**Hand-over after the visit: camera backpack for a walking beetle**

The customer is a field-survey company that maps insect habitats and builds its own instruments. They want a small steerable camera that a live darkling beetle carries on its back, sending grey pictures to a phone. They need 20 a year. Their technicians will assemble and repair them at a bench with a stereo microscope.

**The carrier**
- The beetle weighs 1.13 g. Its wing cases are 10 mm wide, level along the middle seam for about 10 mm, and domed across to a radius of about 5 mm.
- The pack must come off again without harming the animal.

**What it must do**
- Turn the view 30° to each side of straight ahead. The beetle also climbs walls.
- Take five pictures across that range in 4 s.
- Run 4.5 h on a charge, at about one picture a second.
- Reach a phone 20 m away in the open.
- Carry an extra 16 mg distance lens on the front of the camera when wanted.

**Limits**
- Mass: 1.0 g at most without the extra lens. Weight within 1 mm of the seam, or the beetle walks in circles.
- Size: 22 mm long, 19 mm wide and 12 mm above the wing cases, with the camera at any angle. The beetle goes under bark and litter.
- Dry weather, 10 to 35 °C.

**Handling**
- A technician must be able to switch it off by hand and charge it without taking it apart. No wrong connection of switch or charger may short the battery.

**Money**
- They aim for €500 each in parts and bought-in work, and under €1,000 of set-up cost for the first year's batch.

## Design

## What one gram allows

The run time fixes the cell. A 12 mAh lithium polymer pouch at 3.7 V holds 44 mWh, which over 4.5 h is 9.9 mW for everything. The cell weighs 0.5 g with its taped end, so boards, camera, steering and mount share the other 0.5 g. Whatever turns the camera may weigh a few tens of milligrams and must hold an angle almost without power.

Unbalanced, the head would load the steering most when the beetle walks across a wall, with the pan axis level. The head, rods and rocker come to about 29 mg, 4.1 mm ahead of the axis: 29 mg × 9.81 × 4.1 mm = 1.2 µN·m. A counterweight takes this load away. The distance lens adds 16 mg at 6.05 mm or more, so at least 0.95 µN·m.

## What turns the camera

| Option | At these limits | Verdict |
|---|---|---|
| Geared micromotor | Several tenths of a gram | Uses most of the mass left beside the cell |
| Shape-memory wire | Tens of milliwatts to hold an angle | More than the whole power budget |
| Piezo bimorph | Two ceramic plates, 24 mg; holds on trapped charge | Chosen |

The bimorph needs up to 280 V, so a tapped-inductor converter joins the electronics. A move costs at most ½ × 25 nF × 280² = 1 mJ. The blade alone moves in milliseconds, but the head with its counterweight swings at √(28 µN·m/rad / 919 mg·mm²)/2π = 28 Hz at most, so exposure and radio share the 4 s with settling.

## From 0.2 mm to 30 degrees

The blade stands on edge and tapers from 1.6 to 0.6 mm over 9.2 mm of free ceramic. At 280 V I estimate 0.20 mm of free tip travel each way and 0.064 N blocked, to be tested.

A crank turns that into an angle. At 0.5 mm of crank, 30° would need 0.25 mm, more than the blade has. I take 0.243 mm: one hinge laminate (0.143) plus a spacer (0.10). Sheet thickness sets it, so no cut edge enters the ratio. Thirty degrees then takes 0.243 × sin 30° = 0.12 mm by the crank alone, and about 0.14 mm with the swing of the link, where the blade has (0.20 − 0.14)/0.20 × 0.064 = 0.019 N left. The hinges ask for about 0.02 N. In these round figures the two just balance at 280 V. My closer estimate is 273 V with a rigid frame, still to be tested, which leaves 7 V for the frame's bending.

A pin bearing with only 0.02 mm of play would leave the camera loose by 0.02/0.243 rad, about 5°. The hinges are therefore bare PET film between stiff skins. Each has two straps 0.35 mm wide, over gaps of 0.65 mm (pan) and 0.4 mm (link). In even bending the pan strap strains 0.0115 × 0.52/0.65 = 0.9%. Wider straps would take the force that the range needs.

## A frame that must not give way

The blade pushes against its own frame, so frame bending comes straight off the 0.2 mm. The moment is 0.064 N × 10.7 mm = 0.7 mN·m. The frame is a channel: a spine of two skins on film, with a flange above and below. These are 0.1 mm aluminium, at 70 GPa against roughly 10 for phenolic laminate. They are anodised, and over the blade's root the flange film reaches 0.4 mm further forward than the metal. The wall and rib at the root are phenolic, because they lie next to the electrodes.

Even without windows, and as deep throughout as at the root (0.017 mm⁴), the channel would bend 0.02 × 10.7³/(3 × 70,000 × 0.017) = 0.007 mm at 30°, which costs 10 V. The windows add to that, so thicker flanges and smaller windows have to be worked out before release.

Two 0.3 mm carbon posts carry the frame, and a brace leaning 24° steadies it sideways. Sleeves on the posts set its height and leave 0.93 mm over the inductor.

## Boards side by side, cell crosswise

Stacked boards would save width but bury solder pads that the technicians must reach. Side by side, the boards span 12.35 mm, well inside 19 mm. The cell lies crosswise and is about 13 mm that way, so it lies under most of both. Lengthwise, its 8.8 mm would leave more of them hanging.

The saddle sits 0.2 mm left of the pack's centreline, about 0.1 mm right of the estimated centre of mass.

## Camera head

A lens of 1 mm focal length sits in a 2.2 mm square housing with a 0.5 mm stop. The housing is focused over the running sensor, then fixed in a gap of nominally 0.1 mm. Two carbon rods 2.9 mm apart carry the head.

Alone, this head would sag about 2.4° near straight ahead when the beetle walks across a wall, as blade and hinges give 0.028 N·mm/rad there, and it would miss 30° on the uphill side. A counterweight therefore lies crosswise 3.7 mm behind the pan axis, on an arm of the rocker's web: 3.7 mm of 1 mm square brass rod, 31.5 mg. It gives 31.5 × 3.7 = 117 mg·mm and the arm about 3, against 29 × 4.1 = 119 for the head. About 5 mg·mm remain sideways, which is 0.05 µN·m or 0.1° of sag. The weight swings just above the pad strip's wires, and takes the pack's height from 10.9 to 11.6 mm.

## Materials and processes for 20 a year

Moulds or dies would break the set-up limit. Nearly every made piece is therefore flat and laser-cut from stock sheet, and depth comes from stacking.

| Pieces | Material | Process |
|---|---|---|
| Saddle, base plate, deck | Phenolic laminate | Laser |
| Spine skins, flanges | Aluminium 5052-H32 | Laser, anodised |
| Hinge, spine and flange films, deck tape | PET | Laser |
| Linkage skins, crank spacer | Phenolic laminate with sheet adhesive | Laser |
| Rocker web, root bracket and rib | Phenolic laminate | Laser |
| Blade core | Brass C260 | Laser |
| Tip layers and bridges, optical housing | Phenolic laminate | Laser |
| Saddle and cell pads | Foam | Laser |
| Four circuit boards | FR4 | Etched, soldered |
| Antenna | Copper | Wire bending |

Linkage skins are too small to place singly. Their gaps are cut in whole sheets, the sheets are pressed with the film on dowels, and one last cut frees the laminate.

Bought: cell, piezo plates diced to size, sensor, lens, crystal, inductor parts, carbon and brass rods, sleeves, header, socket and jumper.

## Switch, charger and wires

A jumper on two pins is the switch. Both pins are on the cell's plus side, so no position of the jumper shorts it. The minus contact is sunk in a socket beside them, and the charger's plug fits one way round.

Eight leads cross the pan hinge in a slack loop. They are 0.025 mm over the enamel. The 0.08 mm wire used between the boards would be about (0.08/0.025)⁴ = 100 times as stiff. They end on a pad strip on the frame, and ordinary wires go on from there.

Zener diodes across the high-voltage rail are there to keep it below the plates' 300 V. With their tolerance and the temperature range I estimate 297 V at worst, still to be tested.

## Order of assembly and repair

1. Solder and test the boards, away from the cell.
2. Press the blade; press the two hinge laminates; join them with spacer, rods and web.
3. Build the frame on its posts and seat the linkage on its nose.
4. Only then pot the blade's root. It floats by 0.1 mm until the hinges hold the head straight, and the epoxy then fixes the zero.
5. Add the camera and the counterweight, then glue boards and arm to the deck and solder the wires to the boards.
6. Build saddle, cell and header, add the deck, wire up the header, and calibrate five angles.

The saddle is held by a glue that peels off. It is flat and the back is domed, so 2 mm beside the seam the glue must fill 5 − √(5² − 2²) = 0.4 mm; its hold on a wall is to be tested. Wires can be resoldered in place; at the pad strip's left end the head is held turned to the right meanwhile, as the counterweight otherwise hangs over the pads. A damaged hinge means a new arm.

## Check against the brief

| Target | Verdict |
|---|---|
| 30° each way | Missed by estimate: it takes 273 V of the 280 V, and 10 V or more on top for the frame's bending, so the frame has to be stiffened and the range then tested. Across a wall the balanced head asks for 0.05 µN·m more, where 7 V give 7/280 × 0.064 N × 0.21 mm of crank = 0.34 µN·m. The counterweight nearly doubles the head's inertia, so how fast the head settles is still to be tested. With the distance lens, see below |
| Five pictures in 4 s | 5 × 0.69 = 3.45 s planned; to be tested |
| 4.5 h | 44 mWh/9 mW = 4.9 h; to be tested |
| 20 m to a phone | To be tested; the antenna is trimmed in a link test |
| 16 mg lens | Missed. Glued to the housing's front plate it can be tested on level ground, but it is not made to come off again. Across a wall its 0.95 µN·m or more makes the head sag at least 1.9°, and 30° uphill is out of reach. Before release, the customer must give the lens's outline and centre of mass; from these a mount that lets it come off without straining the hinges, and a counterweight of its own, have to be worked out |
| 1.0 g | 0.9 g estimated, with the head's counterweight; to be weighed |
| Within 1 mm of the seam | Met by estimate, under 0.35 mm with the head turned |
| 22 × 19 × 12 mm | Met: 19.7 × 16.7 × 11.6 mm over all pan angles |
| 10 to 35 °C, dry | To be tested |
| Hand switch, charging, no short | Met by the pin layout |
| Comes off unharmed | Peelable glue; to be tested |
| €500, €1,000 set-up | Not costed; served by laser-cut sheet, stock rods and catalogue parts. Quotes for boards, diced plates and lens are still needed |

The model still lacks the stiffer frame, the stops for the rocker, and the removable lens mount with its own counterweight.

Weak spots still open:
- There are no end stops, and a knock on the head or on its counterweight, the pack's highest point, can crease a hinge. Under bark that is likely, so stops for the rocker must be added to the frame.
- There is no angle sensor. A leak of 10 nA takes about a tenth of the charge in a minute, so the controller must top it up.
- The single lens is sharp only within about 15° of its axis. The customer must say, from a sample picture, whether that is enough.
- The sensor's ball map must be confirmed before the camera board is ordered.
- The pack weighs 0.8 of the beetle's own weight; how it climbs with that has to be tried.

design.py (build123d, millimetres) builds the pieces and their assembly, and ends with product, the parts list, where each made piece names the folder of its shop programs. Its other words: bodies: what moves as one, the first standing still; joins: how the copies of a body hold; joints: a tree, each at 0 in the pose drawn; loops: pins that close a linkage; cables: drawn only; order: each copy with the way it comes from, and how far; show: about six seconds of the product at work; stands: false if it is held, hung or bolted down; mounted: what a wall, door or bench holds; flexes: a piece that bends as the hinge; in_place: wound, tied or threaded where it sits; yearly: how many are made in a year; spec: the ratings, loads, sizes and flows of such a product; drives: what moves each axis; tools: tool points with their payload. Part 1 of 2:

FILE: design.py
"""Steerable camera backpack for a darkling beetle: x forward, y to the beetle's left, z up."""

import math

from build123d import *


SKIN = 0.1
FILM = 0.023
LAMINATE = 2 * SKIN + FILM
ADHESIVE = 0.01  # sheet adhesive, tacked on the linkage's skins before they are cut
HINGE_SKIN = 0.05 + ADHESIVE
HINGE_LAMINATE = 2 * HINGE_SKIN + FILM
PLATE = 0.15
BOARD = 0.25
GLUE = 0.02  # the thinnest line of poured glue
CUT_PLAY, STOCK_PLAY = 0.15, 0.1  # in a slot or hole, against a cut edge and against a stock face; glue fills it
ROD_D, ROD_POINT = 0.3, 0.08

# Mount and cell
BACK_Z, BEETLE_Y = 24.5, 0.2  # top of the wing cases, and their seam, which lies about 0.1 right of the pack's centre of mass
SADDLE_L, SADDLE_W, SADDLE_T, SADDLE_X = 5.4, 16.4, 0.2, 1.8
SADDLE_PAD_L, SADDLE_PAD_W, SADDLE_PAD_T, SADDLE_PAD_X = 3.4, 6, 0.5, 0.9
BASE_L, BASE_W, BASE_X = 12.6, 7, -1
PAD_L, PAD_W, PAD_T = 8, 6, 0.3
CELL_L, CELL_T, CELL_X, CELL_EDGE = 8.8, 3.3, 0.45, 1.1
CELL_TAIL, CELL_SHOULDER, CELL_HEAD = -6.4, -5.1, 3  # along y
SEAL_T, SEAL_DROP, SEAL_EAR = 0.15, 0.6, 1.2
WRAP_L, WRAP_W, WRAP_EDGE = 9.8, 3.8, 1.4
DECK_REAR, DECK_FRONT, DECK_RIGHT, DECK_LEFT = -5.5, 4.7, -5.5, 7.4
DECK_NOTCH = (1, 4)  # its inner end lies under the radio board
TAPE_T, TAPE_REAR, TAPE_W = 0.05, -5.2, 11.4
BASE_Z = BACK_Z + SADDLE_T + SADDLE_PAD_T
PAD_Z = BASE_Z + PLATE
CELL_Z = PAD_Z + PAD_T
TAPE_Z = CELL_Z + CELL_T
DECK_Z = TAPE_Z + TAPE_T
BOARD_Z = DECK_Z + PLATE
BOARD_TOP = BOARD_Z + BOARD

# Power header and jumper: 0.4 square pins at 1.27 pitch. Both pins are on the plus side, so no place of the jumper shorts the cell
PITCH, PIN = 1.27, 0.4
HEADER_L, HEADER_H, HEADER_Y, HEADER_Z = 2, 1.4, -3.3, BACK_Z + 3.1  # y of the pin that carries the cell's plus
HEADER_X = CELL_X + CELL_L / 2 + HEADER_L / 2
PIN_TAIL, PIN_LONG = 1, 5.6  # below and above the header's underside
SOCKET_H, SOCKET_BORE, SOCKET_SUNK, SOCKET_TAIL = 2.2, 0.8, 0.4, 0.6  # the cell's minus lies sunk in a socket beside the header, for the charger
SOCKET_Z = HEADER_Z + HEADER_H - SOCKET_H
JUMPER_L, JUMPER_W, JUMPER_H, JUMPER_Z = 1.7, 2.5, 3, BACK_Z + 6.5
NECK_Z, NECK_H, NECK_DEPTH = 2, 0.45, 0.18
CONTACT_L, CONTACT_W, CONTACT_H, CONTACT_GRIP = 0.7, 2, 2.4, 0.02

# Arm frame
ARM_Z = BACK_Z + 8.6
FRAME_H, FRAME_REAR, SPINE_Y = 1.7, -6.4, 2.15
TAB_H, NOSE_TAB, REAR_TAB, WALL_LIP, RIB_T = 0.7, 1, 0.25, 0.35, 0.3
WINDOW_H, SPINE_WINDOWS, NOSE_WINDOW = 1, ((-3.7, 0), (0.6, 3.1), (4.3, 5)), (-1.4, -0.55)
FLANGE_ROOT_Y, FLANGE_NOSE_Y, FLANGE_RIM, FLANGE_WINDOWS = 2.8, 2.55, 0.12, ((-4.3, -2.3), (-2, 0.5))
EAR_Y, EAR_WINDOW = 3.8, (0.5, 0.35)
EAR_MARGIN = 0.4  # the film stands out beyond the ear's metal, for 0.8 of creepage from the blade
SPINE_RIGHT, SPINE_LEFT = SPINE_Y - LAMINATE / 2, SPINE_Y + LAMINATE / 2
FLANGE_RISE = FRAME_H / 2 + FILM + SKIN
POST_XS, POST_L, LUG_D = (3.7, -4.4), 6.4, 0.7
POST_Y = SPINE_RIGHT - ROD_D / 2 - GLUE
SLEEVE_D, SLEEVE_L = 0.5, round(ARM_Z - FLANGE_RISE - BOARD_Z, 2)  # a shoulder on each post, which sets the arm's height
BRACE_X, BRACE_LEAN, BRACE_L, BRACE_HOLE = -4.95, 24, 6.6, 0.5  # it stands in a hole of the deck, and leans on the upper flange
BRACE_Y = SPINE_RIGHT - GLUE - ROD_D / 2 / math.cos(math.radians(BRACE_LEAN)) - (ARM_Z + FLANGE_RISE - DECK_Z - PLATE / 2) * math.tan(math.radians(BRACE_LEAN))

# Glue: a fillet round a rod, and drops that hold rods to the spine (radius, half height)
FILLET_D, POST_FOOT_D, FILLET_H = 0.75, 0.8, 1.1
BRACE_FOOT_D, ROCKER_DROP_R, HEADER_GLUE_DEPTH = 1, 0.5, 0.85
TIP_GLUE_L, TIP_GLUE_W, ROOT_GLUE_W, LEAD_BEAD_R = 0.3, 0.1, 0.2, 0.38
POST_DROP, BRACE_DROP, NOSE_DROP = (0.5, 0.8), (0.9, 0.8), (0.35, 0.9)

# Piezo bimorph. At 280 V its tip goes 0.2 mm each way, or pushes with 0.064 N, at the catalogue's d31 of 320 pm/V
BLADE_Y, ROOT_X, TAIL_X = 3, -5.4, -7.3
PZT_L, PZT_T, CORE_T, BOND = 9.2, 0.127, 0.025, 0.005  # the bond is a pressed line of silver epoxy
ROOT_H, WAIST_H, TIP_H, TIP_L, TIP_FLARE, TAIL_H, TAIL_BARE = 1.6, 0.6, 1.1, 1.5, 0.4, 0.9, 0.4
BRIDGE_LAP = 0.6  # how far a bridge lies over the ceramic
ROOT_PLAY = 0.1  # the root floats by this much in its clamp until it is potted
BLADE_T = CORE_T + 2 * (BOND + PZT_T)

# Flexure linkage, from the pan axis. 30 degrees take 0.14 mm and 0.02 N at the blade's tip: 273 V at the catalogue's d31, and less in use, since d31 rises with the field
PAN_X, PAN_Y, PAN_RANGE = 5.5, 3.95, 30
CRANK_SPACER = 0.08 + 2 * ADHESIVE
CRANK = HINGE_LAMINATE + CRANK_SPACER
LINK_L, LINK_H = 0.7, 1.5
PAN_GAP, LINK_GAP, STRAP = 0.65, 0.4, 0.35  # each hinge is two long straps, which strain 1.1% at 30 degrees and buckle at 0.16 N
HINGE_GAPS = {"pan": [(0, PAN_GAP)], "link": [(-LINK_L / 2, LINK_GAP), (LINK_L / 2, LINK_GAP)]}
BRACKET_EDGE = -1.35
ROCKER_IN, ROCKER_OUT, ROCKER_H = LINK_L / 2 + LINK_GAP / 2, 1.2, 3.5
WEB_REAR, WEB_ARM_H = -0.6, 1.7  # the arm reaches back from the web's top to the counterweight
WEIGHT_X, WEIGHT_RISE, WEIGHT_T, WEIGHT_L = 3.7, 1.95, 1, 3.7  # behind the pan axis, and high enough to swing over the pad strip's wires
ROD_Y, ROD_SPACING, ROD_L = 0.87, 2.9, 4.7
EYE_IN, EYE_H = 0.45, 0.75  # the bar widens round each rod
LINK_X = PAN_X - CRANK
LINK_REAR, NOSE_REAR, NOSE_FRONT = LINK_X - HINGE_LAMINATE / 2, PAN_X - HINGE_LAMINATE / 2, PAN_X + HINGE_LAMINATE / 2

# Camera head
CAMERA_X, CAMERA_Y = 9.5, PAN_Y + ROD_Y
CAMERA_OUTLINE = ((-2.4, -1.6), (-1.9, -2.1), (2.1, -2.1), (2.1, 1.7), (1.5, 2.3), (-2.4, 2.3))
CAMERA_PADS = [(-1.85, -1.3 + 0.4 * k) for k in range(8)]
SENSOR_W, SENSOR_H, SENSOR_T = 2.5, 2.3, 0.6
SPACER_T, SPACER_HOLE, CARRIER_T = 0.15, 1.5, 0.3
FOCUS_GAP = 0.1  # set between 0.02 and 0.2 on a test chart, then glued; with spacer and cover glass it makes up the back focus
LENS_D, LENS_R, LENS_T, LENS_PLAY = 1.5, 0.85, 0.8, 0.05
HOUSING_W, APERTURE_D = 2.2, 0.5
HOUSING_DEPTH = LENS_T + LENS_PLAY  # the stop lies at the lens's vertex, so that the image fills the sensor's corners
SENSOR_X = CAMERA_X + BOARD
SPACER_X = SENSOR_X + SENSOR_T
HOUSING_X = SPACER_X + SPACER_T + FOCUS_GAP

# Boards, each from its front right corner, with the pads that take wires
RADIO_AT, BOOST_AT, STRIP_AT = (3.5, -5.05), (4.5, 2.3), (3.1, -2.5)
RADIO_OUTLINE = ((0, 0), (0, 6.2), (-7.6, 6.2), (-8, 5.8), (-8, 4.3), (-8.6, 3.7), (-9.4, 3.7), (-9.8, 3.3), (-9.8, 1), (-9.4, 0.6), (-6, 0.6), (-5, 0))
BOOST_L, BOOST_W = 11.2, 5
STRIP_L, STRIP_W, STRIP_T = 2.3, 5, 0.1
STRIP_Z = ARM_Z + FLANGE_RISE
CAMERA_NETS = ["GND", "SDA", "SCL", "FRAME", "LINE", "PCLK", "D0", "+2V8"]
BOOST_NETS = ["+2V8", "GND", "PAN_RIGHT", "SENSE", "PWM", "PAN_LEFT"]
RADIO_CAMERA_PADS = [(-4.8 + 0.47 * k, 0.55) for k in range(8)]
RADIO_BOOST_PADS = [(-3.85, 5.65), (-3.35, 5.65), (-3.85, 4.7), (-3.35, 4.7), (-2.85, 5.65), (-2.85, 4.7)]
RADIO_CELL_PADS = [(-0.6, 2.8), (-0.6, 5.6)]
BOOST_RADIO_PADS = [(-10.7, 0.52), (-10.7, 2.5), *[(-6.25 + 0.45 * k, 0.52) for k in range(4)]]
BOOST_PIEZO_PADS = [(-2.7, 2.6), (-0.55, 2.95), (-10.7, 3.05)]  # rail, core and ground lie far apart
STRIP_REAR_PADS = [(-1.55, 4.25 - 0.5 * k) for k in range(8)]
STRIP_FRONT_PADS = [(-0.75, 4.04 - 0.47 * k) for k in range(8)]

# Crystal, tapped inductor and antenna
CRYSTAL_AT, CRYSTAL_L, CRYSTAL_W, CRYSTAL_BASE, CRYSTAL_LID = (-5.9, 4.95), 2, 1.6, 0.35, 0.15
DRUM_AT, DRUM_D, DRUM_FLANGE, DRUM_HUB, WINDING_D, WINDING_H = (-8.75, 1.65), 3, 0.4, 1.1, 2.6, 1
ANTENNA_D = 0.1
HELIX_AT, HELIX_R, HELIX_PITCH, HELIX_TURNS, ANTENNA_TAIL, WHIP_L = (-6.3, 2.3), 0.4, 0.4, 3, 0.3, 5
WHIP_Z = ANTENNA_D / 2 + HELIX_TURNS * HELIX_PITCH
BLOB_FOOT, BLOB_D, BLOB_H = 1.8, 2.4, 1.9
BLOB_CLEAR, ACCELEROMETER_H, CHIP_PART_H = 0.6, 1.15, 0.55
WIRE_D, LEAD_D = 0.08, 0.5
FAN_D = 0.025  # the camera's leads, enamelled 0.02 silver-copper: thicker ones would stall the blade

# The host. Body rows: x, half width, top and underside from the saddle. Limbs: their joints above the floor
WING_CASES = ((-18.3, 0.4, -8.6, -9.6), (-17.2, 1.4, -6.7, -9.8), (-15.4, 2.6, -4.5, -9.7), (-12.9, 3.6, -2.6, -9.9), (-9.4, 4.6, -1.2, -10.4),
              (-5.4, 4.9, -0.1, -10.8), (-1.4, 5, 0.1, -10.8), (2.6, 4.8, 0.1, -10.7), (5.1, 4.1, -0.2, -10.2), (6.4, 3.2, -1.6, -9.6))
PRONOTUM = ((6, 2.8, -1.9, -9.2), (6.9, 3.6, -1.1, -9.6), (8.6, 4, -1.3, -9.8), (11.1, 3.8, -2.4, -9.4), (12.9, 3.1, -4, -9.4), (13.6, 2.4, -4.9, -9.2))
BEETLE_HEAD = ((12.4, 1.6, -5.4, -9.2), (13.6, 2.2, -5.1, -10.2), (14.8, 2.1, -6.2, -11), (15.7, 1.6, -8.4, -11.4), (16.1, 0.8, -10.1, -11.3))
LEGS = (  # hip, middle of the thigh, knee, middle of the shin, ankle, middle of the foot, claw
    ((2, -3.1, 13.2), (-2, -6, 10.4), (-7.8, -8.7, 9.2), (-9.5, -9.6, 6.3), (-10.3, -10.8, 3), (-12.6, -11.4, 2.2), (-13.8, -12.6, 0.2)),
    ((6.1, -2.9, 14.1), (5.3, -5.5, 10.8), (3.2, -8.2, 7.9), (3.1, -8.8, 5.6), (2.6, -9.6, 3.5), (2.3, -10.2, 1.5), (1.7, -11.6, 0.2)),
    ((8.8, -1.9, 15), (11.2, -4.2, 11.6), (14.4, -6.2, 8.9), (15, -7.5, 5.8), (14.8, -8.8, 2.3), (15.2, -10.1, 0.9), (14.7, -11.9, 0.2)),
    ((-0.2, 3.1, 14), (-6.3, 6, 12.2), (-12.6, 8.3, 11.8), (-12.3, 5.5, 5.9), (-10.4, 2.7, 1.2), (-13.8, 2.1, 1), (-16, 1.2, 0.2)),
    ((5.6, 2.9, 14.8), (3.9, 7.8, 17.4), (1.5, 11.3, 21.2), (-1.1, 13.3, 18.9), (-3.4, 15.2, 16.3), (-4.4, 18.1, 16.2), (-5.6, 20, 16.5)),
    ((8.8, 1.9, 15), (10, 4.8, 12.3), (11.6, 7.8, 10.2), (11.2, 9.9, 6.5), (10.6, 11.7, 2.4), (10.1, 13.1, 1.1), (9.5, 14.5, 0.2)),
)
FEELERS = (((15.1, -1.2, 15.2), (17.3, -4, 13), (19.3, -6, 9.1)), ((15.1, 1.6, 15.2), (16.2, 4.4, 14.4), (16.6, 7.5, 12.4)))
PALPS = (((14.2, -0.7, 14.9), (15.1, -1.5, 11.2)), ((14.2, 1.1, 14.9), (14.8, 0.9, 10.8)))
SEAM_R = 0.15
THIGH, SHIN = (0.5, 0.65, 0.8, 0.85, 0.6), (0.36, 0.44, 0.47, 0.5, 0.58)  # radii at even steps

LOW = (Align.CENTER, Align.CENTER, Align.MIN)


def span(x0, x1, height, y=0, mode=Mode.ADD):
    """A rectangle from x0 to x1, centred on y, in the open sketch."""
    with Locations(((x0 + x1) / 2, y)):
        Rectangle(abs(x1 - x0), height, mode=mode)


def sheet(outline, thickness):
    with BuildPart() as part:
        extrude(outline, amount=thickness, dir=(0, 0, 1))
    return part.part


def rod(diameter, length):
    """Pointed at both ends, to find its eyes."""
    with BuildPart() as part:
        Cylinder(diameter / 2, length, align=LOW)
        chamfer(part.edges().filter_by(GeomType.CIRCLE), ROD_POINT)
    return part.part


# Mount and supply


def make_saddle():
    with BuildSketch() as outline:
        Rectangle(SADDLE_L, SADDLE_W)
    return sheet(outline.sketch, SADDLE_T)


def make_saddle_pad():
    with BuildSketch() as outline:
        RectangleRounded(SADDLE_PAD_L, SADDLE_PAD_W, 0.5)
    return sheet(outline.sketch, SADDLE_PAD_T)


def make_base_plate():
    with BuildSketch() as outline:
        Rectangle(BASE_L, BASE_W)
    return sheet(outline.sketch, PLATE)


def make_cell_pad():
    with BuildSketch() as outline:
        RectangleRounded(PAD_L, PAD_W, 0.5)
    return sheet(outline.sketch, PAD_T)


def make_cell():
    """The pouch lies crosswise. Its tail seal droops, and the folded side seals end in two ears."""
    with BuildPart() as cell:
        with BuildSketch(Plane.XZ.offset(-CELL_HEAD)):
            with Locations((0, CELL_T / 2)):
                RectangleRounded(CELL_L - 2 * SEAL_T, CELL_T, CELL_EDGE)
        extrude(amount=CELL_HEAD - CELL_TAIL)
        with BuildSketch(Plane.YZ):
            with BuildLine():
                Polyline((CELL_SHOULDER, CELL_T), (CELL_HEAD, CELL_T), (CELL_HEAD, 0), (CELL_SHOULDER + 1, 0))
                TangentArc((CELL_SHOULDER + 1, 0), (CELL_TAIL + 0.4, CELL_T - CELL_EDGE), tangent=(-1, 0))
                RadiusArc((CELL_TAIL + 0.4, CELL_T - CELL_EDGE), (CELL_SHOULDER, CELL_T), CELL_EDGE + 0.1)
            make_face()
        extrude(amount=CELL_L / 2, both=True, mode=Mode.INTERSECT)
        seam = CELL_T - CELL_EDGE + SEAL_T
        with BuildSketch(Plane.YZ):
            with BuildLine():
                TangentArc((CELL_SHOULDER - 0.5, seam), (CELL_TAIL, seam - SEAL_DROP), tangent=(-1, 0))
                offset(amount=SEAL_T / 2)
            make_face()
        extrude(amount=CELL_L / 2 - SEAL_T / 2, both=True)
        with BuildSketch(Plane.YZ.offset(-CELL_L / 2), Plane.YZ.offset(CELL_L / 2 - 2 * SEAL_T)):
            Polygon((CELL_HEAD, 1.3), (CELL_HEAD, seam), (CELL_TAIL + 0.3, seam), (CELL_TAIL - 0.2, seam - SEAL_EAR), (CELL_SHOULDER, 1.3), align=None)
        extrude(amount=2 * SEAL_T, dir=(1, 0, 0))
    return cell.part


def make_cell_wrap():
    """The cell's taped terminal end."""
    with BuildPart() as wrap:
        Box(WRAP_L, WRAP_W, CELL_T, align=(Align.CENTER, Align.MIN, Align.MIN))
        fillet(wrap.edges().filter_by(Axis.Y), WRAP_EDGE)
        fillet(wrap.faces().sort_by(Axis.Y)[-1].edges(), WRAP_EDGE - 0.3)
    return wrap.part


def make_deck_tape():
    """Holds the deck, and keeps the posts' ends off the pouch."""
    with BuildSketch() as outline:
        span(TAPE_REAR, DECK_FRONT, TAPE_W)
    return sheet(outline.sketch, TAPE_T)


def make_deck():
    with BuildSketch() as outline:
        span(DECK_REAR, DECK_FRONT, DECK_LEFT - DECK_RIGHT, (DECK_LEFT + DECK_RIGHT) / 2)
        with Locations((DECK_REAR, DECK_RIGHT)):
            Rectangle(*DECK_NOTCH, align=(Align.MIN, Align.MIN), mode=Mode.SUBTRACT)
        with Locations((POST_XS[0], POST_Y)):
            Circle((ROD_D + STOCK_PLAY) / 2, mode=Mode.SUBTRACT)
        with Locations((POST_XS[1], POST_Y)):
            SlotCenterToCenter(CUT_PLAY, ROD_D + STOCK_PLAY, mode=Mode.SUBTRACT)
        with Locations((BRACE_X, BRACE_Y)):
            Circle(BRACE_HOLE / 2, mode=Mode.SUBTRACT)
    return sheet(outline.sketch, PLATE)


def make_header():
    with BuildPart() as header:
        Box(HEADER_L, 2 * PITCH, HEADER_H, align=LOW)
        chamfer(header.edges().filter_by(Axis.Z), 0.2)
        with BuildSketch():
            with GridLocations(HEADER_L, 0, 2, 1):
                RegularPolygon(0.15, 4)
            with GridLocations(0, PITCH, 1, 2):
                Rectangle(PIN, PIN)
        extrude(amount=HEADER_H, mode=Mode.SUBTRACT)
    return header.part


def make_charge_socket():
    """One way of a 1.27 socket strip. The charger's plug has a pin for it and a socket for the plus pin, so it fits one way round."""
    with BuildPart() as socket:
        Box(HEADER_L, PITCH, SOCKET_H, align=LOW)
        chamfer(socket.edges().filter_by(Axis.Z), 0.15)
        Cylinder(SOCKET_BORE / 2, SOCKET_H - SOCKET_SUNK, align=LOW, mode=Mode.SUBTRACT)
        Box(PIN + STOCK_PLAY, PIN + STOCK_PLAY, SOCKET_H, align=LOW, mode=Mode.SUBTRACT)
        chamfer(socket.faces().sort_by(Axis.Z)[-1].inner_wires()[0].edges(), 0.1)
    return socket.part


def make_charge_contact():
    with BuildPart() as contact:
        Cylinder(SOCKET_BORE / 2, SOCKET_H - SOCKET_SUNK, align=LOW)
        with Locations((0, 0, -SOCKET_TAIL)):
            Box(PIN, PIN, SOCKET_TAIL, align=LOW)
        with Locations((0, 0, PIN)):
            Box(PIN, PIN, SOCKET_H, align=LOW, mode=Mode.SUBTRACT)
    return contact.part


def make_header_glue():
    """Fills the corner between the cell's edge and the header, and takes the jumper's pull"""
    with BuildPart() as glue:
        with Locations((CELL_L / 2, HEADER_Y, CELL_T)):
            Box(HEADER_GLUE_DEPTH, 3 * PITCH - 0.4, CELL_EDGE, align=(Align.MAX, Align.CENTER, Align.MAX))
        add(make_cell(), mode=Mode.SUBTRACT)
    return glue.part


def make_switch_pin():
    with BuildPart() as pin:
        with Locations((0, 0, -PIN_TAIL)):
            Box(PIN, PIN, PIN_TAIL + PIN_LONG, align=LOW)
        chamfer(pin.faces().sort_by(Axis.Z)[-1].edges(), 0.1)
    return pin.part


def make_jumper():
    with BuildPart() as jumper:
        Box(JUMPER_L, JUMPER_W, JUMPER_H, align=LOW)
        with BuildSketch(Plane.XY.offset(NECK_Z)):
            Rectangle(JUMPER_L, JUMPER_W)
            RectangleRounded(JUMPER_L - 2 * NECK_DEPTH, JUMPER_W - NECK_DEPTH, 0.15, mode=Mode.SUBTRACT)
        extrude(amount=NECK_H, mode=Mode.SUBTRACT)
        fillet(jumper.faces().sort_by(Axis.Z)[-1].edges(), 0.15)
        Box(CONTACT_L, CONTACT_W, CONTACT_H, align=LOW, mode=Mode.SUBTRACT)
        with GridLocations(0, PITCH, 1, 2):
            Box(PIN, PIN, JUMPER_H, align=LOW, mode=Mode.SUBTRACT)
    return jumper.part


def make_jumper_contact():
    """Bridges two pins, and pinches each by CONTACT_GRIP."""
    with BuildPart() as contact:
        Box(CONTACT_L, CONTACT_W, CONTACT_H, align=LOW)
        with GridLocations(0, PITCH, 1, 2):
            Box(PIN - CONTACT_GRIP, PIN, CONTACT_H, align=LOW, mode=Mode.SUBTRACT)
    return contact.part


# Boards


def make_radio_board():
    with BuildSketch() as outline:
        Polygon(*RADIO_OUTLINE, align=None)
        fillet(outline.vertices().filter_by(lambda v: v.X < 0), 0.5)
    return sheet(outline.sketch, BOARD)


def make_boost_board():
    with BuildSketch() as outline:
        Rectangle(BOOST_L, BOOST_W, align=(Align.MAX, Align.MIN))
    return sheet(outline.sketch, BOARD)


def make_pad_strip():
    with BuildSketch() as outline:
        Rectangle(STRIP_L, STRIP_W, align=(Align.MAX, Align.MIN))
    return sheet(outline.sketch, STRIP_T)


def make_camera_board():
    with BuildSketch() as outline:
        Polygon(*CAMERA_OUTLINE, align=None)
        fillet(outline.vertices(), 0.2)
    return sheet(outline.sketch, BOARD)


def make_crystal():
    with BuildPart() as crystal:
        with BuildSketch():
            RectangleRounded(CRYSTAL_L, CRYSTAL_W, 0.1)
        extrude(amount=CRYSTAL_BASE)
        with BuildSketch(Plane.XY.offset(CRYSTAL_BASE)):
            RectangleRounded(CRYSTAL_L - 0.2, CRYSTAL_W - 0.2, 0.2)
        extrude(amount=CRYSTAL_LID)
    return crystal.part


def make_drum_core():
    with BuildPart() as drum:
        Cylinder(DRUM_D / 2, 2 * DRUM_FLANGE + WINDING_H, align=LOW)
        fillet(drum.edges().sort_by(Axis.Z)[-1], 0.1)
        with BuildSketch(Plane.XY.offset(DRUM_FLANGE)):
            Circle(DRUM_D / 2)
            Circle(DRUM_HUB / 2, mode=Mode.SUBTRACT)
        extrude(amount=WINDING_H, mode=Mode.SUBTRACT)
    return drum.part


def make_winding():
    """The primary lies between two layers of the secondary, turns 1 to 7"""
    with BuildPart() as winding:
        Cylinder(WINDING_D / 2, WINDING_H, align=LOW)
        fillet(winding.edges().filter_by(GeomType.CIRCLE), 0.2)
        Cylinder(DRUM_HUB / 2, WINDING_H, align=LOW, mode=Mode.SUBTRACT)
    return winding.part


def make_antenna():
    """A tail on the pad, the helix, and the whip, which points to the rear."""
    with BuildPart() as antenna:
        for start, length in (((ANTENNA_TAIL, HELIX_R, ANTENNA_D / 2), ANTENNA_TAIL), ((0, HELIX_R, WHIP_Z), WHIP_L)):
            with BuildSketch(Plane(start, z_dir=(-1, 0, 0))):
                Circle(ANTENNA_D / 2)
            extrude(amount=length)
        turns = Pos(0, 0, ANTENNA_D / 2) * Rot(0, 0, 90) * Edge.make_helix(HELIX_PITCH, HELIX_TURNS * HELIX_PITCH, HELIX_R)
        with BuildSketch(Plane(turns @ 0, z_dir=(-1, 0, 0))):
            Circle(ANTENNA_D / 2)
        sweep(path=turns, is_frenet=True)
    return antenna.part


def make_antenna_glue():
    """Fixes the helix, and lies over the accelerometer's edge and the matching parts."""
    with BuildPart() as blob:
        with BuildSketch(Plane.XZ):
            with BuildLine():
                Polyline((0, BLOB_H), (0, 0), (BLOB_FOOT / 2, 0))
                Spline((BLOB_FOOT / 2, 0), (BLOB_D / 2, BLOB_H * 0.7), (0, BLOB_H), tangents=((0.1, 1), (-1, 0)))
            make_face()
        revolve(axis=Axis.Z)
        for way, height in ((-1, ACCELEROMETER_H), (1, CHIP_PART_H)):
            with Locations((way * (BLOB_CLEAR + BLOB_D / 2), 0)):
                Box(BLOB_D, 2 * BLOB_D, height, align=LOW, mode=Mode.SUBTRACT)
        with BuildSketch():
            Circle(HELIX_R + ANTENNA_D * 1.5)
            Circle(HELIX_R - ANTENNA_D / 2, mode=Mode.SUBTRACT)
        extrude(amount=WHIP_Z + ANTENNA_D / 2, mode=Mode.SUBTRACT)
        with Locations(Plane((0, HELIX_R, WHIP_Z), z_dir=(-1, 0, 0))):
            Cylinder(ANTENNA_D / 2 + 0.01, BLOB_D, align=LOW, mode=Mode.SUBTRACT)
    return blob.part


# Frame. Side plates are drawn with x along the arm and y down; cross plates with x to the left and y up


def spine_blank():
    with BuildSketch() as blank:
        span(FRAME_REAR, NOSE_REAR, FRAME_H)
        span(FRAME_REAR - REAR_TAB, PAN_X + NOSE_TAB, TAB_H)
        chamfer(blank.vertices().group_by(Axis.X)[-1], 0.15)
    return blank.sketch


def make_spine_skin():
    with BuildSketch() as outline:
        add(spine_blank())
        for x0, x1 in SPINE_WINDOWS:
            span(x0, x1, WINDOW_H, mode=Mode.SUBTRACT)
    return sheet(outline.sketch, SKIN)


def make_spine_film():
    return sheet(spine_blank(), FILM)


def flange_edge(x):
    return FLANGE_ROOT_Y + (FLANGE_NOSE_Y - FLANGE_ROOT_Y) * (x - ROOT_X) / (PAN_X - ROOT_X)


def flange_blank(ear_front):
    """Tapers toward the hinge. Its ear lies over the blade's potted root, and its two eyes take the posts."""
    with BuildSketch() as blank:
        Polygon((FRAME_REAR, SPINE_RIGHT), (NOSE_REAR, SPINE_RIGHT), (NOSE_REAR, flange_edge(NOSE_REAR)), (ear_front, flange_edge(ear_front)), (ear_front, EAR_Y), (FRAME_REAR, EAR_Y), align=None)
        chamfer(blank.vertices().group_by(Axis.Y)[-1], 0.15)
        with Locations(*[(x, POST_Y) for x in POST_XS]):
            Circle(LUG_D / 2)
            Rectangle(LUG_D, LUG_D / 2, align=(Align.CENTER, Align.MIN))
            Circle((ROD_D + STOCK_PLAY) / 2, mode=Mode.SUBTRACT)
    return blank.sketch


def make_flange():
    with BuildSketch() as outline:
        add(flange_blank(ROOT_X))
        for x0, x1 in FLANGE_WINDOWS:
            Polygon((x0, SPINE_LEFT), (x1, SPINE_LEFT), (x1, flange_edge(x1) - FLANGE_RIM), (x0, flange_edge(x0) - FLANGE_RIM), align=None, mode=Mode.SUBTRACT)
        with Locations(((FRAME_REAR + ROOT_X) / 2, EAR_Y - 0.2)):
            Rectangle(*EAR_WINDOW, align=(Align.CENTER, Align.MAX), mode=Mode.SUBTRACT)
    return sheet(outline.sketch, SKIN)


def make_flange_film():
    return sheet(flange_blank(ROOT_X + EAR_MARGIN), FILM)


def make_root_bracket():
    """Closes the frame's rear end; the blade's tail and the spine's tab pass through it. It lies close to both electrodes, and must insulate."""
    with BuildSketch() as outline:
        span(SPINE_Y - BLADE_Y - WALL_LIP, EAR_Y - BLADE_Y - 0.15, FRAME_H + LAMINATE)
        Rectangle(BLADE_T + 2 * ROOT_PLAY, TAIL_H + CUT_PLAY, mode=Mode.SUBTRACT)
        with Locations((SPINE_Y - BLADE_Y, 0)):
            Rectangle(LAMINATE + STOCK_PLAY, TAB_H + CUT_PLAY, mode=Mode.SUBTRACT)
    return sheet(outline.sketch, SKIN)


def make_root_rib():
    """Backs the potting where the blade's free length begins."""
    with BuildSketch() as outline:
        span(SPINE_LEFT - BLADE_Y, -BLADE_T / 2 - ROOT_PLAY, FRAME_H)
    return sheet(outline.sketch, RIB_T)


def make_root_glue():
    """Pots the blade's root while the hinges hold the head straight, and so fixes the zero. It also insulates the electrodes from the frame"""
    clamp = ROOT_X - FRAME_REAR
    with BuildPart() as glue:
        with BuildSketch():
            span(SPINE_LEFT - BLADE_Y, BLADE_T / 2 + ROOT_GLUE_W, FRAME_H)
        extrude(amount=clamp)
        with Locations((0, 0, -SKIN)):
            Box(BLADE_T + 2 * ROOT_PLAY, TAIL_H + CUT_PLAY, SKIN, align=LOW)
        with Locations((0, 0, clamp - RIB_T)):
            add(make_root_rib(), mode=Mode.SUBTRACT)
        with Locations((0, 0, ROOT_PLAY)):
            Box(BLADE_T, ROOT_H, clamp, align=LOW, mode=Mode.SUBTRACT)
        Box(BLADE_T, TAIL_H, clamp, mode=Mode.SUBTRACT)
        with Locations(Plane((BLADE_T / 2, 0, clamp / 2), z_dir=(1, 0, 0))):
            add(make_lead_bead(), mode=Mode.SUBTRACT)
    return glue.part


# Bimorph, drawn from the front of its clamp


def taper():
    with BuildSketch() as outline:
        Polygon((0, -ROOT_H / 2), (PZT_L, -WAIST_H / 2), (PZT_L, WAIST_H / 2), (0, ROOT_H / 2), align=None)
    return outline.sketch


def tip():
    with BuildSketch() as outline:
        span(PZT_L + TIP_FLARE, PZT_L + TIP_L, TIP_H)
        Polygon((PZT_L, -WAIST_H / 2), (PZT_L + TIP_FLARE, -TIP_H / 2), (PZT_L + TIP_FLARE, TIP_H / 2), (PZT_L, WAIST_H / 2), align=None)
    return outline.sketch


def make_piezo_plate():
    """The free length of a ceramic plate. Both plates are poled from left to right, so neither sees a reverse field."""
    return sheet(taper(), PZT_T)


def make_blade_core():
    """The middle electrode of both plates, with a bare tail for its lead."""
    with BuildSketch() as outline:
        add(taper())
        span(FRAME_REAR + ROOT_PLAY - ROOT_X, 0, ROOT_H)
        span(TAIL_X - ROOT_X, 0, TAIL_H)
        add(tip())
    return sheet(outline.sketch, CORE_T)


def make_piezo_root():
    """The clamped end of the same plate, with the tail for its lead."""
    with BuildSketch() as outline:
        span(FRAME_REAR + ROOT_PLAY - ROOT_X, 0, ROOT_H)
        span(TAIL_X + TAIL_BARE - ROOT_X, 0, TAIL_H)
    return sheet(outline.sketch, PZT_T)


def make_tip_layer():
    return sheet(tip(), PZT_T)


def make_tip_bridge():
    """Laps the seam between ceramic and tip layer. Its front edge is the shoulder on which the link laminate seats."""
    with BuildSketch() as outline:
        add(taper())
        add(tip())
        span(PZT_L - BRIDGE_LAP, LINK_REAR - ROOT_X, ROOT_H, mode=Mode.INTERSECT)
    return sheet(outline.sketch, SKIN)


def make_lead_bead():
    """Holds the boost rail's lead on the left plate, between the flanges' ears."""
    with BuildPart() as bead:
        Sphere(LEAD_BEAD_R, arc_size1=0, align=LOW)
    return bead.part


# Linkage: each link is two skins on a film, and the bare film between two links is their hinge.
# The skins are whole sheets with only their gaps cut, stacked with the film on dowels and pressed; one cut then frees the laminate


def nose_wall():
    with BuildSketch() as outline:
        span(SPINE_Y - PAN_Y - WALL_LIP, -PAN_GAP / 2, FRAME_H + LAMINATE)
        with Locations((SPINE_Y - PAN_Y, 0)):
            Rectangle(LAMINATE + STOCK_PLAY, TAB_H + CUT_PLAY, mode=Mode.SUBTRACT)
    return outline.sketch


def rocker_leaf(edge, height):
    """A tall bar with an eye for each camera rod, and a tongue to its hinge."""
    with BuildSketch() as outline:
        span(EYE_IN, ROCKER_OUT, ROCKER_H)
        chamfer(outline.vertices().group_by(Axis.X)[0], 0.1)
        span(EYE_IN, ROCKER_IN, ROCKER_H - 2 * EYE_H, mode=Mode.SUBTRACT)
        span(edge, ROCKER_OUT, height)
        with Locations((ROD_Y, -ROD_SPACING / 2), (ROD_Y, ROD_SPACING / 2)):
            Circle((ROD_D + STOCK_PLAY) / 2, mode=Mode.SUBTRACT)
    return outline.sketch


def tip_bracket():
    with BuildSketch() as outline:
        span(BRACKET_EDGE, -ROCKER_IN, LINK_H)
        with Locations((BLADE_Y - PAN_Y, 0)):
            Rectangle(BLADE_T + STOCK_PLAY, TIP_H + CUT_PLAY, mode=Mode.SUBTRACT)
    return outline.sketch


def nose_window():
    with BuildSketch() as outline:
        span(*NOSE_WINDOW, WINDOW_H)
    return outline.sketch


def make_nose_skin():
    with BuildSketch() as outline:
        add(nose_wall())
        add(nose_window(), mode=Mode.SUBTRACT)
    return sheet(outline.sketch, HINGE_SKIN)


def make_rocker_front_skin():
    return sheet(rocker_leaf(PAN_GAP / 2, FRAME_H), HINGE_SKIN)


def make_pan_film():
    with BuildSketch() as outline:
        add(nose_wall())
        add(rocker_leaf(PAN_GAP / 2, FRAME_H))
        with GridLocations(0, FRAME_H - STRAP, 1, 2):
            Rectangle(PAN_GAP, STRAP)
    return sheet(outline.sketch, FILM)


def make_tip_skin():
    return sheet(tip_bracket(), HINGE_SKIN)


def make_link_skin():
    with BuildSketch() as outline:
        Rectangle(LINK_L - LINK_GAP, LINK_H)
    return sheet(outline.sketch, HINGE_SKIN)


def make_rocker_rear_skin():
    return sheet(rocker_leaf(ROCKER_IN, LINK_H), HINGE_SKIN)


def make_link_film():
    with BuildSketch() as outline:
        add(tip_bracket())
        add(rocker_leaf(ROCKER_IN, LINK_H))
        Rectangle(LINK_L - LINK_GAP, LINK_H)
        with GridLocations(LINK_L, LINK_H - STRAP, 2, 2):
            Rectangle(LINK_GAP, STRAP)
    return sheet(outline.sketch, FILM)


def make_crank_spacer():
    """Lies between the rocker's two leaves: its thickness sets the crank"""
    return sheet(rocker_leaf(ROCKER_IN, LINK_H), CRANK_SPACER)


def make_rocker_web():
    """Ties the rocker's leaves together, and carries the counterweight on its arm."""
    with BuildSketch() as outline:
        span(WEB_REAR, HINGE_LAMINATE / 2, ROCKER_H)
        span(-WEIGHT_X - WEIGHT_T / 2, HINGE_LAMINATE / 2, WEB_ARM_H, WEB_ARM_H / 2 - WEIGHT_RISE - WEIGHT_T)
    return sheet(outline.sketch, PLATE)


def make_counterweight():
    """Lies crosswise, since the head's centre of mass is to the left of the pan axis."""
    with BuildPart() as weight:
        Box(WEIGHT_T, WEIGHT_L, WEIGHT_T, align=(Align.CENTER, Align.MAX, Align.MIN))
    return weight.part


def make_camera_rod():
    return rod(ROD_D, ROD_L)


def make_post():
    return rod(ROD_D, POST_L)


def make_post_sleeve():
    with BuildPart() as sleeve:
        Cylinder(SLEEVE_D / 2, SLEEVE_L, align=LOW)
        Cylinder((ROD_D + GLUE) / 2, SLEEVE_L, align=LOW, mode=Mode.SUBTRACT)
    return sleeve.part


def make_brace():
    return rod(ROD_D, BRACE_L)


def glue_fillet(diameter, foot):
    """Spreads a rod's load over the face that it meets."""
    radius = diameter / 2
    with BuildPart() as glue:
        with BuildSketch(Plane.XZ):
            with BuildLine():
                Polyline((radius + GLUE, FILLET_H), (radius, FILLET_H), (radius, 0), (foot / 2, 0))
                TangentArc((radius + GLUE, FILLET_H), (foot / 2, 0), tangent=(0, -1))
            make_face()
        revolve(axis=Axis.Z)
    return glue.part


def make_glue_fillet():
    return glue_fillet(ROD_D, FILLET_D)


def make_post_foot():
    return glue_fillet(SLEEVE_D, POST_FOOT_D)


def make_brace_foot():
    with BuildPart() as glue:
        with Locations(BRACE_LEANS * Pos(0, 0, -0.2)):
            Cone(BRACE_FOOT_D / 2, ROD_D / 2 + GLUE, FILLET_H + 0.4, align=LOW)
        split(bisect_by=Plane.XY.offset(PLATE / 2))
        with Locations(BRACE_LEANS):
            Cylinder(ROD_D / 2, BRACE_L, align=LOW, mode=Mode.SUBTRACT)
    return glue.part


def make_tip_glue():
    """A paste that does not wick. It goes on from behind, and is wiped and cured before the pan laminate covers the slot."""
    bridged = BLADE_T + 2 * SKIN
    with BuildPart() as glue:
        for z, rim in ((0, TIP_GLUE_W), (-TIP_GLUE_L, GLUE)):
            with BuildSketch(Plane.XY.offset(z)):
                Rectangle(bridged + 2 * rim, TIP_H + 2 * rim)
        loft()
        Box(bridged, TIP_H, 2 * TIP_L, mode=Mode.SUBTRACT)
        Box(BLADE_T + STOCK_PLAY, TIP_H + CUT_PLAY, HINGE_LAMINATE, align=LOW)
        Box(BLADE_T, TIP_H, 2 * TIP_L, mode=Mode.SUBTRACT)
    return glue.part


def make_rocker_glue():
    """Caps a camera rod's rear end, wraps the rocker's corner, and fills the play in its eyes."""
    with BuildPart() as drop:
        Sphere(ROCKER_DROP_R)
        with BuildSketch():
            span(EYE_IN - ROD_Y, ROCKER_OUT + SKIN - ROD_Y, 2 * ROCKER_DROP_R)
        extrude(amount=ROCKER_DROP_R, mode=Mode.SUBTRACT)
        with BuildSketch():
            span(ROCKER_OUT - ROD_Y, 2 * ROCKER_DROP_R, 2 * ROCKER_DROP_R)
        extrude(amount=ROCKER_DROP_R, both=True, mode=Mode.SUBTRACT)
        split(bisect_by=Plane.XY.offset(HINGE_LAMINATE), keep=Keep.BOTTOM)
        Cylinder((ROD_D + STOCK_PLAY) / 2, CRANK + HINGE_LAMINATE, align=LOW)
        with Locations((0, 0, CAMERA_X - ROD_L - LINK_REAR)):
            Cylinder(ROD_D / 2, ROD_L, align=LOW, mode=Mode.SUBTRACT)
    return drop.part


def drop_on_wall(size):
    """Half an ellipsoid, on the -y side of the plane XZ."""
    with BuildPart() as drop:
        with BuildSketch(Plane.XZ):
            Ellipse(*size)
            split(bisect_by=Plane.YZ, keep=Keep.BOTTOM)
        revolve(axis=Axis.Z, revolution_arc=180)
    return drop.part


def spine_drop(size, *rods):
    """A drop on the spine's right face, round the rods that lie at these places."""
    with BuildPart() as drop:
        add(drop_on_wall(size))
        with Locations(*rods):
            Cylinder(ROD_D / 2, POST_L, align=LOW, mode=Mode.SUBTRACT)
    return drop.part


def make_nose_bead():
    """Locks the nose wall on the spine's tab."""
    with BuildPart() as drop:
        add(drop_on_wall(NOSE_DROP))
        Box(LAMINATE, 2 * NOSE_TAB, TAB_H, mode=Mode.SUBTRACT)
    return drop.part


def make_post_bead():
    return spine_drop(POST_DROP, Pos(0, POST_Y - SPINE_RIGHT, DECK_Z - ARM_Z))


def make_brace_bead():
    return spine_drop(BRACE_DROP, BRACE_BEAD_AT.inverse() * Pos(POST_XS[1], POST_Y, DECK_Z), BRACE_BEAD_AT.inverse() * BRACE_AT * BRACE_LEANS)


# Optics


def make_image_sensor():
    with BuildPart() as sensor:
        Box(SENSOR_W, SENSOR_H, SENSOR_T, align=LOW)
    return sensor.part


def holed_plate(width, height, hole, thickness):
    with BuildSketch() as outline:
        Rectangle(width, height)
        Circle(hole / 2, mode=Mode.SUBTRACT)
    return sheet(outline.sketch, thickness)


def make_lens_spacer():
    """Masks the whole of the sensor's cover glass but its window."""
    return holed_plate(SENSOR_W, SENSOR_H, SPACER_HOLE, SPACER_T)


def make_focus_glue():
    """Holds the housing where the image is sharp, and shuts the gap against light"""
    return holed_plate(HOUSING_W, HOUSING_W, LENS_D + 2 * STOCK_PLAY, FOCUS_GAP)


def make_lens_carrier():
    """Lies inside the walls, flush at the back with them and with the lens."""
    return holed_plate(HOUSING_W - 2 * SKIN, HOUSING_W - 2 * SKIN, LENS_D + LENS_PLAY, CARRIER_T)


def make_aperture_plate():
    return holed_plate(HOUSING_W, HOUSING_W, APERTURE_D, SKIN)


def make_housing_wall():
    """Four of these stand in a pinwheel round the lens."""
    with BuildSketch() as outline:
        span(-HOUSING_W / 2, HOUSING_W / 2 - SKIN, HOUSING_DEPTH, HOUSING_DEPTH / 2)
    return sheet(outline.sketch, SKIN)


def make_lens():
    """Plano-convex, of glass with an index of 1.85: focal length 1 mm."""
    rim = LENS_T - LENS_R + math.sqrt(LENS_R**2 - (LENS_D / 2) ** 2)
    with BuildPart() as lens:
        with BuildSketch(Plane.XZ):
            with BuildLine():
                Polyline((0, LENS_T), (0, 0), (LENS_D / 2, 0), (LENS_D / 2, rim))
                TangentArc((0, LENS_T), (LENS_D / 2, rim), tangent=(1, 0))
            make_face()
        revolve(axis=Axis.Z)
    return lens.part


# The host


def trunk(rows):
    with BuildPart() as part:
        for x, half, top, under in rows:
            with BuildSketch(Plane.YZ.offset(x)):
                with Locations((BEETLE_Y, BACK_Z + (top + under) / 2)):
                    Ellipse(half, (top - under) / 2)
        loft()
    return part.part


def bowed(start, middle, end, radii):
    """A leg's segment on an arc through three points."""
    arc = Edge.make_three_point_arc(start, middle, end)
    with BuildPart() as part:
        for k, radius in enumerate(radii):
            share = k / (len(radii) - 1)
            with BuildSketch(Plane(arc @ share, x_dir=arc.normal(), z_dir=arc % share)):
                Circle(radius)
        loft()
    return part.part


def jointed(start, end, count, radius):
    """A foot or feeler of so many cups."""
    way = Vector(end) - Vector(start)
    rim = [(radius * swell, way.length * (k + share) / count) for k in range(count) for share, swell in ((0, 0.55), (0.75, 1))]
    with BuildPart() as part:
        with BuildSketch(Plane.XZ):
            with BuildLine():
                Polyline((0, 0), *rim, (rim[0][0], way.length), (0, way.length), close=True)
            make_face()
        revolve(axis=Axis.Z)
    return Plane(start, z_dir=way) * part.part


def make_beetle():
    parts, knuckles = [trunk(rows) for rows in (WING_CASES, PRONOTUM, BEETLE_HEAD)], []
    for hip, thigh, knee, shin, ankle, instep, claw in LEGS:
        coxa = Vector(hip) + Vector(-0.4, math.copysign(0.6, BEETLE_Y - hip[1]), 0.3)
        knuckles += [(coxa, 1.4), (knee, 0.72), (ankle, 0.45), (instep, 0.36), (claw, 0.38)]
        parts += [bowed(hip, thigh, knee, THIGH), bowed(knee, shin, ankle, SHIN), jointed(ankle, instep, 3, 0.42), jointed(instep, claw, 2, 0.4)]
    for root, middle, end in FEELERS:
        knuckles += [(middle, 0.24), (end, 0.3)]
        parts += [jointed(root, middle, 4, 0.26), jointed(middle, end, 7, 0.32)]
    with BuildPart() as beetle:
        add([*parts, *[jointed(root, end, 3, 0.3) for root, end in PALPS], *[Pos(at) * Solid.make_sphere(radius) for at, radius in knuckles]])
        seam = Edge.make_spline([Vector(x, BEETLE_Y, BACK_Z + top) for x, _, top, _ in WING_CASES[1:7]])
        with BuildSketch(Plane(seam @ 0, z_dir=seam % 0)):
            Circle(SEAM_R)
        sweep(path=seam, mode=Mode.SUBTRACT)
        split(bisect_by=Plane.XY)
        split(bisect_by=Plane.XY.offset(BACK_Z), keep=Keep.BOTTOM)
    return beetle.part


# Places


def side(x, y):
    """A side plate whose right face lies at y."""
    return Location(Plane((x, y, ARM_Z), x_dir=(1, 0, 0), z_dir=(0, 1, 0)))


def cross(x, y):
    """A cross plate whose rear face lies at x."""
    return Location(Plane((x, y, ARM_Z), x_dir=(0, 1, 0), z_dir=(1, 0, 0)))


def skins(x):
    return [cross(x - HINGE_LAMINATE / 2, PAN_Y), cross(x + FILM / 2, PAN_Y)]


BLADE_FACES = [side(ROOT_X, BLADE_Y - BLADE_T / 2), side(ROOT_X, BLADE_Y + BLADE_T / 2 - PZT_T)]
BRIDGE_FACES = [side(ROOT_X, BLADE_Y - BLADE_T / 2 - SKIN), side(ROOT_X, BLADE_Y + BLADE_T / 2)]

LEAD_SEATS = [  # left plate, core, right plate
    side((FRAME_REAR + ROOT_X) / 2, BLADE_Y + BLADE_T / 2),
    side(TAIL_X + TAIL_BARE / 2, BLADE_Y + CORE_T / 2),
    side(TAIL_X + 1.5 * TAIL_BARE, BLADE_Y - BLADE_T / 2) * Rot(180, 0, 0),
]
ROD_RISES = (ROD_SPACING / 2, -ROD_SPACING / 2)
DRUM_XY = (BOOST_AT[0] + DRUM_AT[0], BOOST_AT[1] + DRUM_AT[1])
HELIX_PLACE = Pos(RADIO_AT[0] + HELIX_AT[0], RADIO_AT[1] + HELIX_AT[1], BOARD_TOP)
BRACE_AT, BRACE_LEANS = Pos(BRACE_X, BRACE_Y, DECK_Z + PLATE / 2), Rot(-BRACE_LEAN, 0, 0) * Pos(0, 0, -0.05)
BRACE_BEAD_AT = Pos(BRACE_X + 0.1, SPINE_RIGHT, ARM_Z)
SOCKET_AT = Pos(HEADER_X, HEADER_Y + PITCH, SOCKET_Z)
JUMPER_AT = Pos(HEADER_X, HEADER_Y - PITCH / 2, JUMPER_Z)

if __name__ == "__main__":
    assembly = Compound(children=[
        make_beetle(),  # Beetle-1
        Pos(SADDLE_X, BEETLE_Y, BACK_Z) * make_saddle(),  # Saddle-1
        Pos(SADDLE_PAD_X, BEETLE_Y, BACK_Z + SADDLE_T) * make_saddle_pad(),  # Saddle pad-1
        Pos(BASE_X, 0, BASE_Z) * make_base_plate(),  # Base plate-1
        Pos(CELL_X, 0, PAD_Z) * make_cell_pad(),  # Cell pad-1
        Pos(CELL_X, 0, CELL_Z) * make_cell(),  # Cell-1
        Pos(CELL_X, CELL_HEAD, CELL_Z) * make_cell_wrap(),  # Cell wrap-1
        Pos(0, 0, TAPE_Z) * make_deck_tape(),  # Deck tape-1
        Pos(0, 0, DECK_Z) * make_deck(),  # Deck-1
        Pos(HEADER_X, HEADER_Y - PITCH / 2, HEADER_Z) * make_header(),  # Header-1
        Pos(CELL_X, 0, CELL_Z) * make_header_glue(),  # Header glue-1
        *[Pos(HEADER_X, HEADER_Y - k * PITCH, HEADER_Z) * make_switch_pin() for k in range(2)],  # Switch pin
        SOCKET_AT * make_charge_socket(),  # Charge socket-1
        SOCKET_AT * make_charge_contact(),  # Charge contact-1
        JUMPER_AT * make_jumper(),  # Jumper-1
        JUMPER_AT * make_jumper_contact(),  # Jumper contact-1
        Pos(*RADIO_AT, BOARD_Z) * make_radio_board(),  # Radio board-1
        Pos(*RADIO_AT, BOARD_TOP) * Pos(*CRYSTAL_AT) * make_crystal(),  # Crystal-1
        Pos(*BOOST_AT, BOARD_Z) * make_boost_board(),  # Boost board-1
        Pos(*DRUM_XY, BOARD_TOP) * make_drum_core(),  # Drum core-1
        Pos(*DRUM_XY, BOARD_TOP + DRUM_FLANGE) * make_winding(),  # Winding-1
        HELIX_PLACE * make_antenna(),  # Antenna-1
        HELIX_PLACE * make_antenna_glue(),  # Antenna glue-1
        *[Pos(x, POST_Y, DECK_Z) * make_post() for x in POST_XS],  # Post
        BRACE_AT * BRACE_LEANS * make_brace(),  # Brace-1
        BRACE_AT * make_brace_foot(),  # Brace foot-1
        BRACE_BEAD_AT * make_brace_bead(),  # Brace bead-1
        Pos(POST_XS[0], SPINE_RIGHT, ARM_Z) * make_post_bead(),  # Post bead-1
        *[Pos(x, POST_Y, BOARD_Z) * make_post_sleeve() for x in POST_XS],  # Post sleeve
        *[Pos(x, POST_Y, BOARD_Z) * make_post_foot() for x in POST_XS],  # Post foot
        *[Pos(x, POST_Y, STRIP_Z) * make_glue_fillet() for x in POST_XS],  # Glue fillet
        *[side(0, y) * make_spine_skin() for y in (SPINE_RIGHT, SPINE_Y + FILM / 2)],  # Spine skin
        side(0, SPINE_Y - FILM / 2) * make_spine_film(),  # Spine film-1
        *[Pos(0, 0, ARM_Z + z) * make_flange_film() for z in (FRAME_H / 2, -FRAME_H / 2 - FILM)],  # Flange film
        *[Pos(0, 0, ARM_Z + z) * make_flange() for z in (FLANGE_RISE - SKIN, -FLANGE_RISE)],  # Flange
        cross(FRAME_REAR - SKIN, BLADE_Y) * make_root_bracket(),  # Root bracket-1
        cross(ROOT_X - RIB_T, BLADE_Y) * make_root_rib(),  # Root rib-1
        cross(FRAME_REAR, BLADE_Y) * make_root_glue(),  # Root glue-1
        Pos(NOSE_FRONT, SPINE_Y, ARM_Z) * Rot(0, 0, 90) * make_nose_bead(),  # Nose bead-1
        Pos(*STRIP_AT, STRIP_Z) * make_pad_strip(),  # Pad strip-1
        side(ROOT_X, BLADE_Y - CORE_T / 2) * make_blade_core(),  # Blade core-1
        *[place * make_piezo_plate() for place in BLADE_FACES],  # Piezo plate
        *[place * make_piezo_root() for place in BLADE_FACES],  # Piezo root
        *[place * make_tip_layer() for place in BLADE_FACES],  # Tip layer
        *[place * make_tip_bridge() for place in BRIDGE_FACES],  # Tip bridge
        LEAD_SEATS[0] * make_lead_bead(),  # Lead bead-1
        cross(PAN_X - FILM / 2, PAN_Y) * make_pan_film(),  # Pan film-1
        *[place * make_nose_skin() for place in skins(PAN_X)],  # Nose skin
        *[place * make_rocker_front_skin() for place in skins(PAN_X)],  # Rocker front skin
        cross(LINK_X - FILM / 2, PAN_Y) * make_link_film(),  # Link film-1
        *[place * make_tip_skin() for place in skins(LINK_X)],  # Tip skin
        cross(LINK_REAR, BLADE_Y) * make_tip_glue(),  # Tip glue-1
        *[place * make_link_skin() for place in skins(LINK_X)],  # Link skin
        *[place * make_rocker_rear_skin() for place in skins(LINK_X)],  # Rocker rear skin
        cross(NOSE_REAR - CRANK_SPACER, PAN_Y) * make_crank_spacer(),  # Crank spacer-1
        side(PAN_X, PAN_Y + ROCKER_OUT) * make_rocker_web(),  # Rocker web-1
        Pos(PAN_X - WEIGHT_X, PAN_Y + ROCKER_OUT, ARM_Z + WEIGHT_RISE) * make_counterweight(),  # Counterweight-1
        *[cross(CAMERA_X - ROD_L, CAMERA_Y) * Pos(0, rise) * make_camera_rod() for rise in ROD_RISES],  # Camera rod
        *[cross(NOSE_FRONT, CAMERA_Y) * Pos(0, rise) * make_glue_fillet() for rise in ROD_RISES],  # Glue fillet
        *[cross(CAMERA_X, CAMERA_Y) * Pos(0, rise) * Rot(180, 0, 0) * make_glue_fillet() for rise in ROD_RISES],  # Glue fillet
        *[cross(LINK_REAR, CAMERA_Y) * Pos(0, rise) * make_rocker_glue() for rise in ROD_RISES],  # Rocker glue
        cross(CAMERA_X, CAMERA_Y) * make_camera_board(),  # Camera board-1
        cross(SENSOR_X, CAMERA_Y) * make_image_sensor(),  # Image sensor-1
        cross(SPACER_X, CAMERA_Y) * make_lens_spacer(),  # Lens spacer-1
        cross(SPACER_X + SPACER_T, CAMERA_Y) * make_focus_glue(),  # Focus glue-1
        cross(HOUSING_X, CAMERA_Y) * make_lens_carrier(),  # Lens carrier-1
        cross(HOUSING_X, CAMERA_Y) * make_lens(),  # Lens-1
        *[cross(HOUSING_X, CAMERA_Y) * Rot(0, 0, 90 * k) * Pos(0, HOUSING_W / 2) * Rot(90, 0, 0) * make_housing_wall() for k in range(4)],  # Housing wall
        cross(HOUSING_X + HOUSING_DEPTH, CAMERA_Y) * make_aperture_plate(),  # Aperture plate-1
    ])


# Wiring


def on_board(corner, pad, z=BOARD_TOP):
    """Where a wire's end lies on a pad."""
    return Vector(corner[0] + pad[0], corner[1] + pad[1], z + WIRE_D)


def above(x, y, z):
    """A point whose height counts from the beetle's back."""
    return Vector(x, y, BACK_Z + z)


def cable(diameter, finish, *points, moving=0):
    """A smooth cable through the points; the first `moving` of them ride on the head."""
    ways = [((b - a).normalized() if b != a else Vector()) + ((c - b).normalized() if c != b else Vector()) for a, b, c in zip(points[:1] + points, points, points[1:] + points[-1:])]
    return {"d": diameter, "finish": finish, "through": [["head" if k < moving else "frame", list(p), list(way.normalized())] for k, (p, way) in enumerate(zip(points, ways))]}


def camera_lead(k):
    """Round the camera board's right edge, in a slack loop under the hinge, where it bends least, and up to the pad strip."""
    across, rise = CAMERA_PADS[k]
    pad = Vector(SENSOR_X + FAN_D, CAMERA_Y + across, ARM_Z + rise)
    end = on_board(STRIP_AT, STRIP_FRONT_PADS[k], STRIP_Z + STRIP_T)
    return cable(FAN_D, "#b09a58 plastic", pad, pad + (0.03, -0.6, 0), Vector(CAMERA_X - 0.1, pad.Y - 1.05, ARM_Z + 0.8 * rise - 0.1), above(7.7, 0.9 + 0.05 * k, 6.8 + 0.2 * k),
                 above(6.2, 2.3, 5.6 + 0.17 * k), above(4.9, 2.6, 5.7 + 0.15 * k), above(4.7, 0.4, 6.6 + 0.12 * k), above(3.9, end.Y * 0.7 - 0.2, 8.1), end + (1.2, -0.15, -0.3), end + (0.7, -0.05, 0.08), end, moving=3)


def strip_wire(k):
    """Arches from the pad strip, down beside the frame and over the radio chip to the board's right edge."""
    start, end = on_board(STRIP_AT, STRIP_REAR_PADS[k], STRIP_Z + STRIP_T), on_board(RADIO_AT, RADIO_CAMERA_PADS[k])
    reach, sway = (3, 2.6, 2.3, 1.7, 1.9, 1.4, 1.5, 1.1)[k], (0.1, -0.3, 0.35, 0, -0.25, 0.3, -0.35, 0.1)[k]
    return cable(WIRE_D, "copper", start, start + (-0.9, 0, 0.5 - 0.05 * k), start + (-reach, -0.5, -0.3), above(start.X - reach - 0.1, start.Y * 0.5 - 0.7, 7.5 + sway),
                 above(end.X * 0.8 - 0.2 + sway, -2.7, 6.2 + sway / 2), end + (sway / 3, 0.5, 0.8), end)


def boost_wire(k):
    """Between the two boards: the supply pair runs round the rear post, and the signals lie in loose loops."""
    start, end = on_board(RADIO_AT, RADIO_BOOST_PADS[k]), on_board(BOOST_AT, BOOST_RADIO_PADS[k])
    if k < 2:
        return cable(WIRE_D, "copper", start, start + (-0.4, 0.1, 0.7 + 0.2 * k), above(-3, 0.95, 5.8 + 0.3 * k), above(-5.6, 1.2, 5.7 + 0.3 * k), above(-6.5 - 0.4 * k, end.Y - 0.8, 5.7 + 0.2 * k), end)
    swing = (-0.7, 0.5, 1.5, 2.5)[k - 2]
    return cable(WIRE_D, "copper", start, start + (0.1 * swing, -0.2, 0.8), above(start.X + 0.7 * swing, start.Y - 0.1, 6.6 + 0.15 * k), above(end.X + 0.8 * swing, 1.4, 7.1 - 0.1 * k),
                 end + (0.1 * swing, -0.6, 1.1), end)
